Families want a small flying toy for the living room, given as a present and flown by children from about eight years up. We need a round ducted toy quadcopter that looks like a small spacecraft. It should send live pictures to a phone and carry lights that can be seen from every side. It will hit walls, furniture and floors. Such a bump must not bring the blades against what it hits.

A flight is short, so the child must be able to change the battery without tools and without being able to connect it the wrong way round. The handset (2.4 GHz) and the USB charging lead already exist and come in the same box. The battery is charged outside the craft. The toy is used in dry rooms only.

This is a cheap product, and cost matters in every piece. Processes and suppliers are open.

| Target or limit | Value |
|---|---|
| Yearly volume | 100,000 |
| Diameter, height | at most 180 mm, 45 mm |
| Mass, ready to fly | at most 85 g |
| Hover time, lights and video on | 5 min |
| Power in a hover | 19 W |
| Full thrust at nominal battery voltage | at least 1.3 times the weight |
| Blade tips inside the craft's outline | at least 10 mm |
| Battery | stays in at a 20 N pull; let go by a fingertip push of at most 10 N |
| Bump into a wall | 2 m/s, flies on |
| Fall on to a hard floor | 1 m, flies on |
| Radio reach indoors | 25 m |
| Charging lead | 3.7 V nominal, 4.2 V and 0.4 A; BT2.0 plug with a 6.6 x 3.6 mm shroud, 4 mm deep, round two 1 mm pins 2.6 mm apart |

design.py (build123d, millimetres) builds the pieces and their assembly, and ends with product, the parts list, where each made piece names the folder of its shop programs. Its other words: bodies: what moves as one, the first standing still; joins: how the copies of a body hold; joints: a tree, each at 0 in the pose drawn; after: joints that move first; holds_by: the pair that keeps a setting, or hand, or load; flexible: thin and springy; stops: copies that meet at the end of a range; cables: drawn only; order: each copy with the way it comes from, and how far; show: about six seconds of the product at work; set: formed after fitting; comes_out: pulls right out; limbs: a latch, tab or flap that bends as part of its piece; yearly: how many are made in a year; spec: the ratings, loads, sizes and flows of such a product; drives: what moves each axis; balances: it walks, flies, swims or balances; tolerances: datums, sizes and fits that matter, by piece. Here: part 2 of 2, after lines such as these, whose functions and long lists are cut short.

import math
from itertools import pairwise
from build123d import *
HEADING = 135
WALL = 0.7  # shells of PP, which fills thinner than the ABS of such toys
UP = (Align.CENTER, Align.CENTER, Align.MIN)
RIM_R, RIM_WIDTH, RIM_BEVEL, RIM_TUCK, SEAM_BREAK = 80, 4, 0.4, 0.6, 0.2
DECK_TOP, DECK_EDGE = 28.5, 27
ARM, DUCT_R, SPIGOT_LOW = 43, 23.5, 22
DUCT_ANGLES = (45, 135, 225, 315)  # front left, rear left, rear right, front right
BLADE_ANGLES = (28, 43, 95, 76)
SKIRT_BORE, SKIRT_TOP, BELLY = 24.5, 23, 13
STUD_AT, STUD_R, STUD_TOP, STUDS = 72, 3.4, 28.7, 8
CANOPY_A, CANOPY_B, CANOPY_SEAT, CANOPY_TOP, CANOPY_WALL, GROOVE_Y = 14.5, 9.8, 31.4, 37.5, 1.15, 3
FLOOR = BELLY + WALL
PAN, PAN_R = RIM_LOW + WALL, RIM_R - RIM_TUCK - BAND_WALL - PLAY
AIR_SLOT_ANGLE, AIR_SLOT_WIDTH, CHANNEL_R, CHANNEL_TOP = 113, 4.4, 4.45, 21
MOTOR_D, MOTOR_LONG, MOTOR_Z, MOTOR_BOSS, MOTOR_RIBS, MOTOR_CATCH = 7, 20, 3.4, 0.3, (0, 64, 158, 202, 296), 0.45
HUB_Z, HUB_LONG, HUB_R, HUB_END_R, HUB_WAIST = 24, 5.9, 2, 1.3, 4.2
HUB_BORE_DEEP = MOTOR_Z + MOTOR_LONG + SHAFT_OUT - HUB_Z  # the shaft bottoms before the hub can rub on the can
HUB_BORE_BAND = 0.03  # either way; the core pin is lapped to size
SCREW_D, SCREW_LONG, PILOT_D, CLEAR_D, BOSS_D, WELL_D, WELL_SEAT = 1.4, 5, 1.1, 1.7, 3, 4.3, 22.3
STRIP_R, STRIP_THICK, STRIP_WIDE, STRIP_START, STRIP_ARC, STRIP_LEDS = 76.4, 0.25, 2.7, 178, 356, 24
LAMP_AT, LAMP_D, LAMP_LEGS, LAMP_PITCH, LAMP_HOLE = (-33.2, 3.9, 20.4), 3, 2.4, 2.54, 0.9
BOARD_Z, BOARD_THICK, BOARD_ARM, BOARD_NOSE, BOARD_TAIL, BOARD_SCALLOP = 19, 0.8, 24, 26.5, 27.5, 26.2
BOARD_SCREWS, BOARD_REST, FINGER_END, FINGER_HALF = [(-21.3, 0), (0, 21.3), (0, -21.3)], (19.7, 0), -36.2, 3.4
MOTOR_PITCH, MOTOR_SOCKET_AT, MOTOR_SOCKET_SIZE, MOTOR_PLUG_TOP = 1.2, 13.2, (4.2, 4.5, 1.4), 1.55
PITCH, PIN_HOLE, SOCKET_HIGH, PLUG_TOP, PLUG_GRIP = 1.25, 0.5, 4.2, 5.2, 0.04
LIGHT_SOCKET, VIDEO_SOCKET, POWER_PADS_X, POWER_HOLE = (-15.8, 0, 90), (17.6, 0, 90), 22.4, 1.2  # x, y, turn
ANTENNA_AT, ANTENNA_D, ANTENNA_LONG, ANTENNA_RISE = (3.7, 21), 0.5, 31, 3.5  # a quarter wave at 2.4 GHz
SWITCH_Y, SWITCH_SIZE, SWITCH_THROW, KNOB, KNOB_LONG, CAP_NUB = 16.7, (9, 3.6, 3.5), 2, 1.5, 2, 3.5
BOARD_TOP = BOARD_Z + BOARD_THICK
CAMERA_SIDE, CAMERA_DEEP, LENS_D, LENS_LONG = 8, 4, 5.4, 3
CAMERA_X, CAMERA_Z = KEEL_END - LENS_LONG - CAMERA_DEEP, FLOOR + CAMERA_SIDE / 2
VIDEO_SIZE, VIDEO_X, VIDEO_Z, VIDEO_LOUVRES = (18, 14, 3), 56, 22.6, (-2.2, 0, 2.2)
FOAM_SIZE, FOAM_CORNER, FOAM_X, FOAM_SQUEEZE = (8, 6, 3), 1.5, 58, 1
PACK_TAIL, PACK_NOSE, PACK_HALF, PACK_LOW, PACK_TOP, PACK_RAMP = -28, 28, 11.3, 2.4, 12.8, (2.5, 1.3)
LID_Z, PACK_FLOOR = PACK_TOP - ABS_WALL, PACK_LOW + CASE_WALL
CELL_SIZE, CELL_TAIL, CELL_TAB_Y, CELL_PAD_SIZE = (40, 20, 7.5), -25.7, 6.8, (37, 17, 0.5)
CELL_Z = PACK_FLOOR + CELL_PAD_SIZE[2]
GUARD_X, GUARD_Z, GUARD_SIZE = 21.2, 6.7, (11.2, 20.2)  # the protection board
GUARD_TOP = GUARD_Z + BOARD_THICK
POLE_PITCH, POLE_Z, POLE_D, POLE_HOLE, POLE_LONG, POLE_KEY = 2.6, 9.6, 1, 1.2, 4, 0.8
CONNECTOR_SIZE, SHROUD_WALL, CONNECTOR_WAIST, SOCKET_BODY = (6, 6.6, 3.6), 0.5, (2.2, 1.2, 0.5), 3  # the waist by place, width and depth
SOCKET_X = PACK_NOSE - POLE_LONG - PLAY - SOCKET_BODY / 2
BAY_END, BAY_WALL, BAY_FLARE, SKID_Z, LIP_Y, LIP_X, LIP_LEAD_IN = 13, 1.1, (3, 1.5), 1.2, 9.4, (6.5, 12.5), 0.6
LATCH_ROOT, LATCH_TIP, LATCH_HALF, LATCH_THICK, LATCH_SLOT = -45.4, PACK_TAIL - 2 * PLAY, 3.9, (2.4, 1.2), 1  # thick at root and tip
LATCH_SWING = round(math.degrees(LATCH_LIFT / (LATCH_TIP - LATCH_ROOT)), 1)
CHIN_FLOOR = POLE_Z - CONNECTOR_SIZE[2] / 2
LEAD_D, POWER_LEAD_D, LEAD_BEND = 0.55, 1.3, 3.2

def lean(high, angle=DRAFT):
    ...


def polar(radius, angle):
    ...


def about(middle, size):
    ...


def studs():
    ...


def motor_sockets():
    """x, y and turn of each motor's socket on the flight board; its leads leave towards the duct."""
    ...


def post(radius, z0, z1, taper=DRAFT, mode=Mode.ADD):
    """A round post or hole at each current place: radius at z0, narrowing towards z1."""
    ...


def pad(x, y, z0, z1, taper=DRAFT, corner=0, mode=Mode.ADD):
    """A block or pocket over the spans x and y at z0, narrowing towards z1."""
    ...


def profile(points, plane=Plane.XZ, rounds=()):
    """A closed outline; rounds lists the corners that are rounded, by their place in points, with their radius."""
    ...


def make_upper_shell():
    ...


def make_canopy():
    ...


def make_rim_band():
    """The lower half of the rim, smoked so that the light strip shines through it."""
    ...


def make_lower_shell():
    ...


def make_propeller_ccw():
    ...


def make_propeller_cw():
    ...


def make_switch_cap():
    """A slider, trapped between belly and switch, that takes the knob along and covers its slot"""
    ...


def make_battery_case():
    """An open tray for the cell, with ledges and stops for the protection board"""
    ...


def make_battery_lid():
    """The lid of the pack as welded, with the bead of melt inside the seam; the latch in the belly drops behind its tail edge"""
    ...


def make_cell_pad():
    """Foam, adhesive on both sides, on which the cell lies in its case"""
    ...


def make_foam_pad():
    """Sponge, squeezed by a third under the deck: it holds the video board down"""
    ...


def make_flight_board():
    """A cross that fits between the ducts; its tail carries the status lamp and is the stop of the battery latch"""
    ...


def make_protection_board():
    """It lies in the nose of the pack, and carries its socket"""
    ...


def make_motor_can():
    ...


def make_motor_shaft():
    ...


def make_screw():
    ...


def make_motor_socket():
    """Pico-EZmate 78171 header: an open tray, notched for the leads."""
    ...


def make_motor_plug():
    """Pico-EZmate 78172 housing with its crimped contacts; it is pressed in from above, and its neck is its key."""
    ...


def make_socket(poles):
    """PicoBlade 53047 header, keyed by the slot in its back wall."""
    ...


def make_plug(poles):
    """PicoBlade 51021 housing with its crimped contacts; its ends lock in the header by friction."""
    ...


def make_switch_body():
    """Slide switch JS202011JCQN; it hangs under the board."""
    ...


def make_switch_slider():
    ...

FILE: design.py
def pole_key(play, x):
    """The outline by which the BT2.0 pair mates: its two upper corners are cut off."""
    wide, high = (size / 2 - SHROUD_WALL - play for size in CONNECTOR_SIZE[1:])
    return profile([(-wide, -high), (wide, -high), (wide, high - POLE_KEY), (wide - POLE_KEY, high), (POLE_KEY - wide, high), (-wide, high - POLE_KEY)], Plane.YZ.offset(x))


def make_battery_connector():
    """BT2.0 plug: two round pins in a keyed shroud that points at the pack."""
    (long, wide, high), (place, waist, deep) = CONNECTOR_SIZE, CONNECTOR_WAIST
    with BuildPart() as connector:
        pad((-POLE_LONG, long), about(0, wide), *about(0, high), 0)
        for side in (1, -1):
            pad(about(place, waist), (side * (wide / 2 - deep), side * wide), *about(0, high), 0, mode=Mode.SUBTRACT)
        extrude(pole_key(0, 0), POLE_LONG, dir=(-1, 0, 0), mode=Mode.SUBTRACT)
        with BuildSketch(Plane.YZ):
            with GridLocations(POLE_PITCH, 0, 2, 1):
                Circle(POLE_D / 2)
        extrude(amount=0.5 - POLE_LONG)
    return connector.part


def make_battery_socket():
    """BT2.0 socket: a tapered nose with two sprung contacts, whose tails go down through the board."""
    _, wide, high = CONNECTOR_SIZE
    face, tip, seat = SOCKET_BODY / 2, SOCKET_BODY / 2 + POLE_LONG, GUARD_TOP - POLE_Z
    with BuildPart() as socket:
        pad(about(0, SOCKET_BODY), about(0, wide), seat, high / 2, 0)
        loft([pole_key(0.05, face), pole_key(0.05, tip - 0.8), pole_key(0.3, tip)], ruled=True)
        with BuildSketch(Plane.YZ.offset(tip)):
            with GridLocations(POLE_PITCH, 0, 2, 1):
                Circle(POLE_D / 2 + 0.01)
        extrude(amount=-POLE_LONG, mode=Mode.SUBTRACT)
        with GridLocations(0, POLE_PITCH, 1, 2):
            post(POLE_D / 2, seat - BOARD_THICK - 0.6, seat, 0)
    return socket.part


def make_cell():
    """Pouch cell 752040 with its two tabs."""
    long, wide, thick = CELL_SIZE
    with BuildPart() as cell:
        pad((0, long), about(0, wide), 0, thick, 0)
        fillet(cell.edges().filter_by(Axis.X), 1.5)
        for side in (1, -1):
            pad((long, GUARD_X - GUARD_SIZE[0] / 2 + 2.2 - CELL_TAIL), about(side * CELL_TAB_Y, 3), GUARD_Z - CELL_Z - 0.3, GUARD_Z - CELL_Z, 0)
    return cell.part


def make_camera():
    with BuildPart() as camera:
        pad(about(0, CAMERA_SIDE), about(0, CAMERA_SIDE), 0, CAMERA_DEEP, 0)
        post(LENS_D / 2, CAMERA_DEEP, CAMERA_DEEP + LENS_LONG, 0)
        post(LENS_D / 2 - 0.8, CAMERA_DEEP + LENS_LONG, CAMERA_DEEP + LENS_LONG - 0.7, 50, Mode.SUBTRACT)
    return camera.part


def make_video_board():
    """Wi-Fi module with its screening can, and a quarter-wave wire that lies across the nose."""
    long, wide, high = VIDEO_SIZE
    with BuildPart() as module:
        pad(about(0, long), about(0, wide), 0, 1, 0)
        pad(about(0, long - 4), about(0, wide - 3), 1, high, 0, 0.5)
        with BuildSketch(Plane.XZ.offset(1 - wide / 2)):
            with Locations((long / 2 - 6.5, 1.2)):
                Circle(ANTENNA_D / 2)
        extrude(amount=-ANTENNA_LONG - 1)
    return module.part


def make_antenna():
    with BuildPart() as wire:
        with BuildLine(Plane.YZ):
            FilletPolyline((0, -0.6), (0, BOARD_THICK + ANTENNA_RISE), (ANTENNA_LONG - ANTENNA_RISE, BOARD_THICK + ANTENNA_RISE), radius=2)
        with BuildSketch(Plane.XY.offset(-0.6)):
            Circle(ANTENNA_D / 2)
        sweep()
    return wire.part


def make_light_strip():
    with BuildPart() as strip:
        revolve(profile([(STRIP_R, 0), (STRIP_R + STRIP_THICK, 0), (STRIP_R + STRIP_THICK, STRIP_WIDE), (STRIP_R, STRIP_WIDE)]), Axis.Z, STRIP_ARC)
        with Locations((0, 0, STRIP_WIDE - 1.8)):
            with PolarLocations(STRIP_R + STRIP_THICK + 0.25, STRIP_LEDS, STRIP_ARC / STRIP_LEDS / 2, STRIP_ARC):
                Box(0.7, 1.5, 1.5, align=UP)
    return strip.part


def make_status_lamp():
    with BuildPart() as lamp:
        post(LAMP_D / 2 + 0.4, 0, 1, 0)
        post(LAMP_D / 2, 1, 5.2, 0)
        fillet(lamp.edges().group_by(Axis.Z)[-1], LAMP_D / 2 - 0.1)
        # Legs, bent down into the flight board
        for x in about(0, LAMP_PITCH):
            pad(about(x, 0.46), about(0, 0.5), -LAMP_LEGS, 0, 0)
            pad(about(x, 0.46), (-0.25, LAMP_AT[2] - BOARD_Z + 0.8), *about(-LAMP_LEGS, 0.5), 0)
    return lamp.part


CRAFT = Rot(0, 0, HEADING)


def spot(x, y, z, place=CRAFT):
    return [round(v, 4) for v in (place * Pos(x, y, z)).position]


def lead(colour, corners, place=CRAFT, d=LEAD_D):
    """A wire along straight runs, with each corner rounded."""
    points = [Vector(spot(*corner, place)) for corner in corners]
    ways = [(b - a).normalized() for a, b in pairwise(points)]
    through = [(points[0], ways[0])]
    for corner, (before, after) in zip(points[1:], pairwise(ways)):
        back = lean(LEAD_BEND * d, before.get_angle(after) / 2)
        if (corner - before * back - through[-1][0]).length > d:
            through.append((corner - before * back, before))
        through.append((corner + after * back, after))
    through.append((points[-1], ways[-1]))
    return {"d": d, "finish": f"{colour} plastic", "through": [["frame", [round(v, 3) for v in point], [round(v, 3) for v in way]] for point, way in through]}


def harness():
    """Every lead, from its part to its plug"""
    plug, loop, leads = BOARD_TOP + PLUG_TOP, DECK_TOP - WALL - 0.5, []
    # Motors: up the channel beside the can, down to the groove, under the keeper, up the slot and into the plug
    turn, channel, rise = 2 * LEAD_BEND * LEAD_D + 0.05, LEAD_D / 2 + 0.05 - CHANNEL_R, -SKIRT_BORE - WALL
    under, over, groove, level = MOTOR_Z - turn / 2, CHANNEL_TOP + 1.3, FLOOR + 0.4, BOARD_TOP + 0.9
    entry = MOTOR_SOCKET_AT + MOTOR_SOCKET_SIZE[1] - 2 - ARM
    for k, angle in enumerate(DUCT_ANGLES):
        for colour, side in zip(("white", "black") if k % 2 else ("red", "blue"), (-1, 1)):
            y, pole = side * 0.3, side * MOTOR_PITCH / 2
            way = [
                (channel + turn, y, MOTOR_Z), (channel + turn, y, under), (channel, y, under), (channel, y, over), (channel - turn, y, over), (channel - turn, y, groove),
                (rise, y, groove), (rise, y, level), (entry, pole, level),
            ]
            leads.append(lead(colour, way, CRAFT * Rot(0, 0, angle) * Pos(ARM, 0)))
    # Light strip: plus, data and minus, along the tail
    x, level = LIGHT_SOCKET[0], PAN + 1.5
    for colour, y in zip(("red", "green", "black"), (-PITCH, 0, PITCH)):
        leads.append(lead(colour, [(x, y, plug), (x, y, loop), (-BOARD_ARM, y, loop), (-BOARD_ARM - 8, y, level), (-STRIP_R, y, level)]))
    # Video board: plus, two serial lines and minus, along the nose
    x, end, level = VIDEO_SOCKET[0], VIDEO_X - VIDEO_SIZE[0] / 2 + 0.5, VIDEO_Z + 1.3
    for colour, pole in zip(("red", "yellow", "green", "black"), (-1.5, -0.5, 0.5, 1.5)):
        y = pole * PITCH
        leads.append(lead(colour, [(x, y, plug), (x, y, loop), (end - 10, y, loop), (end - 4, y, level), (end, y, level)]))
    # Battery connector: a slack loop over the nose of the flight board
    x, top = POWER_PADS_X + 2 * LEAD_BEND * POWER_LEAD_D + 0.05, BOARD_TOP + 1 + LEAD_BEND * POWER_LEAD_D
    for colour, side in (("red", 1), ("black", -1)):
        y = side * POLE_PITCH / 2
        leads.append(lead(colour, [(x, y, CHIN_FLOOR + CONNECTOR_SIZE[2]), (x, y, top), (POWER_PADS_X, y, top), (POWER_PADS_X, y, BOARD_TOP)], d=POWER_LEAD_D))
    # Camera: a flat cable, 6 wide, that bends once and lies level
    x = CAMERA_X + 0.8
    return [*leads, lead("orange", [(x, 0, CAMERA_Z + CAMERA_SIDE / 2), (x, 0, level), (VIDEO_X + VIDEO_SIZE[0] / 2 - 1, 0, level)], d=0.3)]


if __name__ == "__main__":
    can, shaft, screw, ccw = make_motor_can(), make_motor_shaft(), make_screw(), make_propeller_ccw()
    cw, pair_socket, pair_plug = make_propeller_cw(), make_motor_socket(), make_motor_plug()
    motors = [CRAFT * Pos(*polar(ARM, angle), MOTOR_Z) for angle in DUCT_ANGLES]
    hubs = [Pos(*polar(ARM, HEADING + angle), HUB_Z) * Rot(0, 0, blade) for angle, blade in zip(DUCT_ANGLES, BLADE_ANGLES)]
    sockets = [CRAFT * Location((x, y, BOARD_TOP), turn) for x, y, turn in (*motor_sockets(), LIGHT_SOCKET, VIDEO_SOCKET)]
    assembly = Compound(children=[
        CRAFT * make_lower_shell(),  # Lower shell-1
        CRAFT * make_upper_shell(),  # Upper shell-1
        CRAFT * make_rim_band(),  # Rim band-1
        CRAFT * make_canopy(),  # Canopy-1
        *[hub * cw for hub in hubs[0::2]],  # Propeller CW
        *[hub * ccw for hub in hubs[1::2]],  # Propeller CCW
        *[place * can for place in motors[0::2]],  # Motor CW
        *[place * can for place in motors[1::2]],  # Motor CCW
        *[place * shaft for place in motors[0::2]],  # Motor shaft CW
        *[place * shaft for place in motors[1::2]],  # Motor shaft CCW
        CRAFT * Pos(0, 0, BOARD_Z) * make_flight_board(),  # Flight board-1
        *[place * pair_socket for place in sockets[:4]],  # Two-pole socket
        *[place * pair_plug for place in sockets[:4]],  # Two-pole plug
        sockets[4] * make_socket(3),  # Light socket-1
        sockets[4] * make_plug(3),  # Light plug-1
        sockets[5] * make_socket(4),  # Video socket-1
        sockets[5] * make_plug(4),  # Video plug-1
        CRAFT * Pos(PACK_NOSE, 0, POLE_Z) * make_battery_connector(),  # Battery connector-1
        CRAFT * Pos(*ANTENNA_AT, BOARD_Z) * make_antenna(),  # Antenna-1
        CRAFT * Pos(0, SWITCH_Y, BOARD_Z) * make_switch_body(),  # Power switch-1
        CRAFT * Pos(-SWITCH_THROW / 2, SWITCH_Y, BOARD_Z) * make_switch_slider(),  # Switch slider-1
        CRAFT * Pos(-SWITCH_THROW / 2, SWITCH_Y, 0) * make_switch_cap(),  # Switch cap-1
        CRAFT * Pos(CAMERA_X, 0, CAMERA_Z) * Rot(0, 90, 0) * make_camera(),  # Camera-1
        CRAFT * Pos(VIDEO_X, 0, VIDEO_Z) * make_video_board(),  # Video board-1
        CRAFT * Pos(FOAM_X, 0, VIDEO_Z + VIDEO_SIZE[2] - FOAM_SQUEEZE / 2) * make_foam_pad(),  # Foam pad-1
        CRAFT * Pos(0, 0, PAN) * Rot(0, 0, STRIP_START) * make_light_strip(),  # Light strip-1
        CRAFT * Pos(*LAMP_AT) * Rot(-90, 0, 0) * make_status_lamp(),  # Status lamp-1
        *[CRAFT * place * Pos(0, 0, WELL_SEAT) * Rot(180, 0, 0) * screw for place in studs()],  # Screw
        *[CRAFT * Pos(x, y, BOARD_TOP) * screw for x, y in BOARD_SCREWS],  # Screw
        CRAFT * make_battery_case(),  # Battery case-1
        CRAFT * make_battery_lid(),  # Battery lid-1
        CRAFT * Pos(CELL_TAIL + CELL_SIZE[0] / 2, 0, PACK_FLOOR) * make_cell_pad(),  # Cell pad-1
        CRAFT * Pos(CELL_TAIL, 0, CELL_Z) * make_cell(),  # Cell-1
        CRAFT * Pos(GUARD_X, 0, GUARD_Z) * make_protection_board(),  # Protection board-1
        CRAFT * Pos(SOCKET_X, 0, POLE_Z) * make_battery_socket(),  # Battery socket-1
    ])

BLACK, BLUE = "#303032 plastic", "#45bdea plastic"
MOTOR = "coreless DC motor 720, 3.7 V, 1.7 A rated and 3 A peak, 16000 rpm per volt, 0.45 ohm, 1 mm shaft, "
SWITCH = "slide switch JS202011JCQN, 6 V 0.3 A, with detent"
ROTORS = {"front left rotor": ("CW-1", -1), "rear left rotor": ("CCW-1", 1), "rear right rotor": ("CW-2", -1), "front right rotor": ("CCW-2", 1)}
SOCKETS = [*(f"Two-pole socket-{k}" for k in range(1, 5)), "Light socket-1", "Video socket-1"]
PLUGS = [name.replace("socket", "plug") for name in SOCKETS]
ABOVE, BELOW, AHEAD, BEHIND = [0, 0, 1], [0, 0, -1], spot(1, 0, 0), spot(-1, 0, 0)


def spin(*turns):
    return {name: 360 * hand * turn for (name, (_, hand)), turn in zip(ROTORS.items(), turns)}


product = {
    "name": "Round ducted toy quadcopter",
    "yearly": 100000,
    "pieces": {
        "Lower shell": {"folder": "lower_shell", "material": "PP", "finish": BLACK},
        "Upper shell": {"folder": "upper_shell", "material": "PP", "finish": BLACK},
        "Rim band": {"folder": "rim_band", "material": "PP", "finish": "#343436 clear"},
        "Canopy": {"folder": "canopy", "material": "ABS", "finish": "#3e3e3f plastic"},
        "Propeller CW": {"folder": "propeller_cw", "material": "PP", "finish": BLUE},
        "Propeller CCW": {"folder": "propeller_ccw", "material": "PP", "finish": BLUE},
        "Switch cap": {"folder": "switch_cap", "material": "ABS", "finish": BLACK},
        "Battery case": {"folder": "battery_case", "material": "ABS", "finish": BLACK},
        "Battery lid": {"folder": "battery_lid", "material": "ABS", "finish": BLACK, "set": True},
        "Foam pad": {"folder": "foam_pad", "material": "foam", "finish": "grey foam"},
        "Cell pad": {"folder": "cell_pad", "material": "foam", "finish": "grey foam"},
        "Flight board": {"folder": "flight_board", "material": "FR4", "finish": "green plastic"},
        "Protection board": {"folder": "protection_board", "material": "FR4", "finish": "green plastic"},
        "Motor CW": {"bought": MOTOR + "clockwise", "finish": "nickel", "material": "steel", "grams": 3.2},
        "Motor shaft CW": {"bought": MOTOR + "clockwise", "finish": "steel", "material": "steel", "grams": 0.14},
        "Motor CCW": {"bought": MOTOR + "anticlockwise", "finish": "nickel", "material": "steel", "grams": 3.2},
        "Motor shaft CCW": {"bought": MOTOR + "anticlockwise", "finish": "steel", "material": "steel", "grams": 0.14},
        "Two-pole socket": {"bought": "Pico-EZmate header 78171-0002, 2 poles, 3 A", "finish": "black plastic", "grams": 0.04},
        "Two-pole plug": {"bought": "Pico-EZmate plug 78172-0002, 2 poles, 3 A", "finish": "black plastic", "grams": 0.03},
        "Light socket": {"bought": "PicoBlade header 53047-0310, 3 poles", "finish": "white plastic", "grams": 0.08},
        "Light plug": {"bought": "PicoBlade plug 51021-0300, 3 poles", "finish": "white plastic", "grams": 0.05},
        "Video socket": {"bought": "PicoBlade header 53047-0410, 4 poles", "finish": "white plastic", "grams": 0.1},
        "Video plug": {"bought": "PicoBlade plug 51021-0400, 4 poles", "finish": "white plastic", "grams": 0.06},
        "Battery connector": {"bought": "BT2.0 battery plug with right-angle 22 AWG leads, 2 poles, 9 A and 15 A peak", "finish": "white plastic", "grams": 0.5},
        "Battery socket": {"bought": "BT2.0 battery socket, 2 poles, 9 A and 15 A peak", "finish": "white plastic", "grams": 0.3},
        "Antenna": {"bought": "wire antenna 2.4 GHz, 31 mm", "finish": "tin", "material": "copper", "grams": 0.055},
        "Power switch": {"bought": SWITCH, "finish": "nickel", "grams": 0.2},
        "Switch slider": {"bought": SWITCH, "finish": "black plastic", "grams": 0.03},
        "Camera": {"bought": "camera module 8 x 8, VGA, fixed focus, with flat cable", "finish": "black plastic", "grams": 0.5},
        "Video board": {"bought": "Wi-Fi video module 3.7 V 0.8 W with 31 mm wire antenna", "finish": "tin", "grams": 1.4},
        "Light strip": {"bought": "self-adhesive flexible RGB LED strip 2.7 x 475, 24 addressable LEDs, 3.7 V 0.9 W", "finish": "black plastic", "grams": 0.9, "flexible": True},
        "Status lamp": {"bought": "amber 3 mm LED with right-angle legs, 2 V 20 mA", "finish": "#a8603a plastic", "grams": 0.1},
        "Cell": {"bought": "lithium polymer cell 752040, 3.7 V 500 mAh 30C", "finish": "aluminium", "grams": 12.5},
        "Screw": {"bought": "TAPPING 1.4x5", "finish": "blackened steel"},
    },
    "bodies": {
        "frame": ["Lower shell-1"],
        **{name: [f"Motor shaft {copy}", f"Propeller {copy}"] for name, (copy, _) in ROTORS.items()},
        "switch": ["Switch slider-1", "Switch cap-1"],
        "battery": ["Battery case-1", "Battery lid-1", "Cell pad-1", "Cell-1", "Protection board-1", "Battery socket-1"],
    },
    "joins": [
        *([f"Motor {copy}", "Lower shell-1", join] for join in ("press", "snap") for copy, _ in ROTORS.values()),
        *([f"Propeller {copy}", f"Motor shaft {copy}", "press"] for copy, _ in ROTORS.values()),
        *([part, "Flight board-1", "solder"] for part in (*SOCKETS, "Status lamp-1", "Antenna-1", "Power switch-1")),
        *([plug, socket, "press"] for plug, socket in zip(PLUGS, SOCKETS)),  # a friction lock that unplugs by hand
        ["Canopy-1", "Upper shell-1", "snap"],
        ["Camera-1", "Lower shell-1", "press"],
        ["Battery connector-1", "Lower shell-1", "press"],
        ["Foam pad-1", "Video board-1", "glue"],  # its own adhesive backing
        ["Cell pad-1", "Battery case-1", "glue"],
        ["Cell-1", "Cell pad-1", "glue"],
        ["Battery lid-1", "Battery case-1", "weld"],
        ["Battery socket-1", "Protection board-1", "solder"],
        ["Cell-1", "Protection board-1", "solder"],
    ],
    "joints": [
        *({"name": name, "type": "hinge", "on": "frame", "moves": name, "at": spot(*polar(ARM, angle), HUB_Z), "axis": ABOVE} for name, angle in zip(ROTORS, DUCT_ANGLES)),
        {"name": "switch", "type": "slide", "on": "frame", "moves": "switch", "at": spot(0, SWITCH_Y, BOARD_Z - 2.5), "axis": AHEAD, "range": [0, SWITCH_THROW], "holds_by": ["Switch slider-1", "Power switch-1"]},
        {"name": "battery", "type": "slide", "on": "frame", "moves": "battery", "at": spot(0, 0, POLE_Z), "axis": BEHIND, "range": [0, PACK_NOSE + BAY_END + BAY_FLARE[0] + 2], "comes_out": True,
         "after": {"latch": LATCH_SWING}, "holds_by": ["Battery lid-1", "latch"]},
    ],
    "limbs": [{"name": "latch", "of": "Lower shell-1", "box": [[LATCH_ROOT + 0.1, -LATCH_HALF - 0.5, PACK_TOP - 2], [LATCH_TIP + 0.3, LATCH_HALF + 0.5, BOARD_Z - 1]],
               "at": spot(LATCH_ROOT, 0, BELLY + LATCH_THICK[0] / 2), "axis": spot(0, -1, 0), "range": [0, LATCH_SWING]}],
    "stops": [
        {"joint": "switch", "at": 0, "between": ["Switch slider-1", "Power switch-1"]},
        {"joint": "switch", "at": SWITCH_THROW, "between": ["Switch slider-1", "Power switch-1"]},
        {"joint": "battery", "at": 0, "between": ["Battery case-1", "Lower shell-1"]},
        {"joint": "latch", "at": LATCH_SWING, "between": ["latch", "Flight board-1"]},
    ],
    # At 75 g a rotor hovers at 27200 rpm on 0.92 mN m and 1.5 A, at 73 % duty. Full throttle, with 0.046 ohm in the pack and 0.05 in each motor's circuit:
    # 36500 rpm, 1.66 mN m, 2.8 A and 33 g on a full cell, or 1.8 times its share; 33400 rpm and 28 g at 3.7 V, or 1.5 times.
    "drives": [{"joint": name, "by": [f"Motor {copy}", f"Motor shaft {copy}"], "rated": 0.00096, "peak": 0.0017, "speed": 220000, "brake": False} for name, (copy, _) in ROTORS.items()],
    "balances": True,
    # Rails
    #   Cell, 3.7 V, good for 12 A: through the 12 A fuse, the protection MOSFETs, the BT2.0 pair and two 22 AWG leads to the flight board.
    #   It gives 5 A in a hover and 11.6 A for seconds at full power. The plug stands above the pack's middle: upside down, the pack butts on its shroud 4 mm short.
    #   The pack is charged outside the craft, by a stock USB lead with a BT2.0 plug (4.2 V, 0.4 A) that is boxed with the transmitter
    #   3.0 V, 60 mA: from the regulator behind Q5, for controller, motion sensor, barometer, radio and status lamp.
    # Loads
    #   Motors, 2.8 A each at full throttle: MOSFETs Q1 to Q4 (5 A, 20 A pulsed), 3 A sockets J1 to J4, a pair of leads each. No brakes and no encoders: the motion sensor closes the loop.
    #   A blocked rotor would draw 6.6 A. The controller reads a 20 milliohm shunt under each MOSFET, holds each motor to 3 A, and stops all four when one stays there for 0.1 s.
    #   Status lamp: on the flight board, from a pin of the controller. Light strip, 0.25 A: J6, three leads. Video board, 0.22 A: J7, four leads; the camera hangs on it by the flat cable.
    # Stop: the power switch turns Q5 off, which feeds regulator, light strip and video board; pull-down resistors then hold every gate off.
    "cables": harness(),
    "order": [
        {"put": ["Lower shell-1"]},
        {"put": ["Light strip-1"], "from": ABOVE, "travel": 15},  # rolled on to the fence as the shell turns; its backing keeps it there until the rim shuts it in
        # Each motor goes straight in, with its leads folded up beside the can and its plug above
        *({"put": [f"Motor {copy}", f"Motor shaft {copy}"], "from": ABOVE, "travel": 30} for copy, _ in ROTORS.values()),
        {"put": ["Camera-1", "Video board-1"], "from": ABOVE, "travel": 25},
        {"put": ["Foam pad-1", "Switch cap-1", "Battery connector-1"], "from": ABOVE, "travel": 25},
        {"group": "flight board", "steps": [
            {"put": ["Flight board-1"]},
            {"put": ["Power switch-1", "Switch slider-1"], "from": BELOW, "travel": 10},
            {"put": [*SOCKETS, "Antenna-1", "Status lamp-1"], "from": ABOVE, "travel": 10},
        ]},
        {"put": ["@flight board"], "from": ABOVE, "travel": 30},
        {"put": [f"Screw-{STUDS + k}" for k in (1, 2, 3)], "from": ABOVE, "travel": 15},
        {"put": ["Rim band-1"], "from": ABOVE, "travel": 15},
        {"put": PLUGS, "from": ABOVE, "travel": 10},  # each comes crimped to its leads, which are laid in from above
        {"group": "top", "steps": [{"put": ["Upper shell-1"]}, {"put": ["Canopy-1"], "from": ABOVE, "travel": 15}]},
        {"put": ["@top"], "from": ABOVE, "travel": 20},
        {"put": [f"Screw-{k + 1}" for k in range(STUDS)], "from": BELOW, "travel": 15},
        {"put": [f"Propeller {copy}" for copy, _ in ROTORS.values()], "from": ABOVE, "travel": 20},
        {"group": "cell", "steps": [
            {"put": ["Protection board-1"]},
            {"put": ["Battery socket-1"], "from": ABOVE, "travel": 10},
            {"put": ["Cell-1"], "from": BELOW, "travel": 10},
        ]},
        {"group": "pack", "steps": [
            {"put": ["Battery case-1"]},
            {"put": ["Cell pad-1"], "from": ABOVE, "travel": 15},
            {"put": ["@cell"], "from": ABOVE, "travel": 15},
            {"put": ["Battery lid-1"], "from": ABOVE, "travel": 10},
        ]},
        {"put": ["@pack"], "from": BEHIND, "travel": 110},
    ],
    "show": [
        {"move": {"switch": SWITCH_THROW}, "seconds": 0.5},
        {"light": True, "seconds": 0.5},
        {"move": spin(2, 2, 2, 2), "seconds": 1, "steady": True},
        {"move": spin(8, 8, 8, 8), "seconds": 1.5, "steady": True},
        {"move": spin(14, 11, 14, 11), "seconds": 1.25, "steady": True},
        {"move": spin(17, 17, 20, 14), "seconds": 1.25, "steady": True},
    ],
    "tolerances": {name: {"features": [{"at": [0, 0, HUB_BORE_DEEP / 2], "size": [-HUB_BORE_BAND, HUB_BORE_BAND]}]} for name in ("Propeller CW", "Propeller CCW")},
    "spec": {
        "size": [2 * RIM_R, 2 * RIM_R, CANOPY_TOP],
        "grams": 65,
        "volts": 3.7,
        "watts": 19,  # in a hover
        "run_hours": 0.083,  # on 85 % of the cell
    },
}
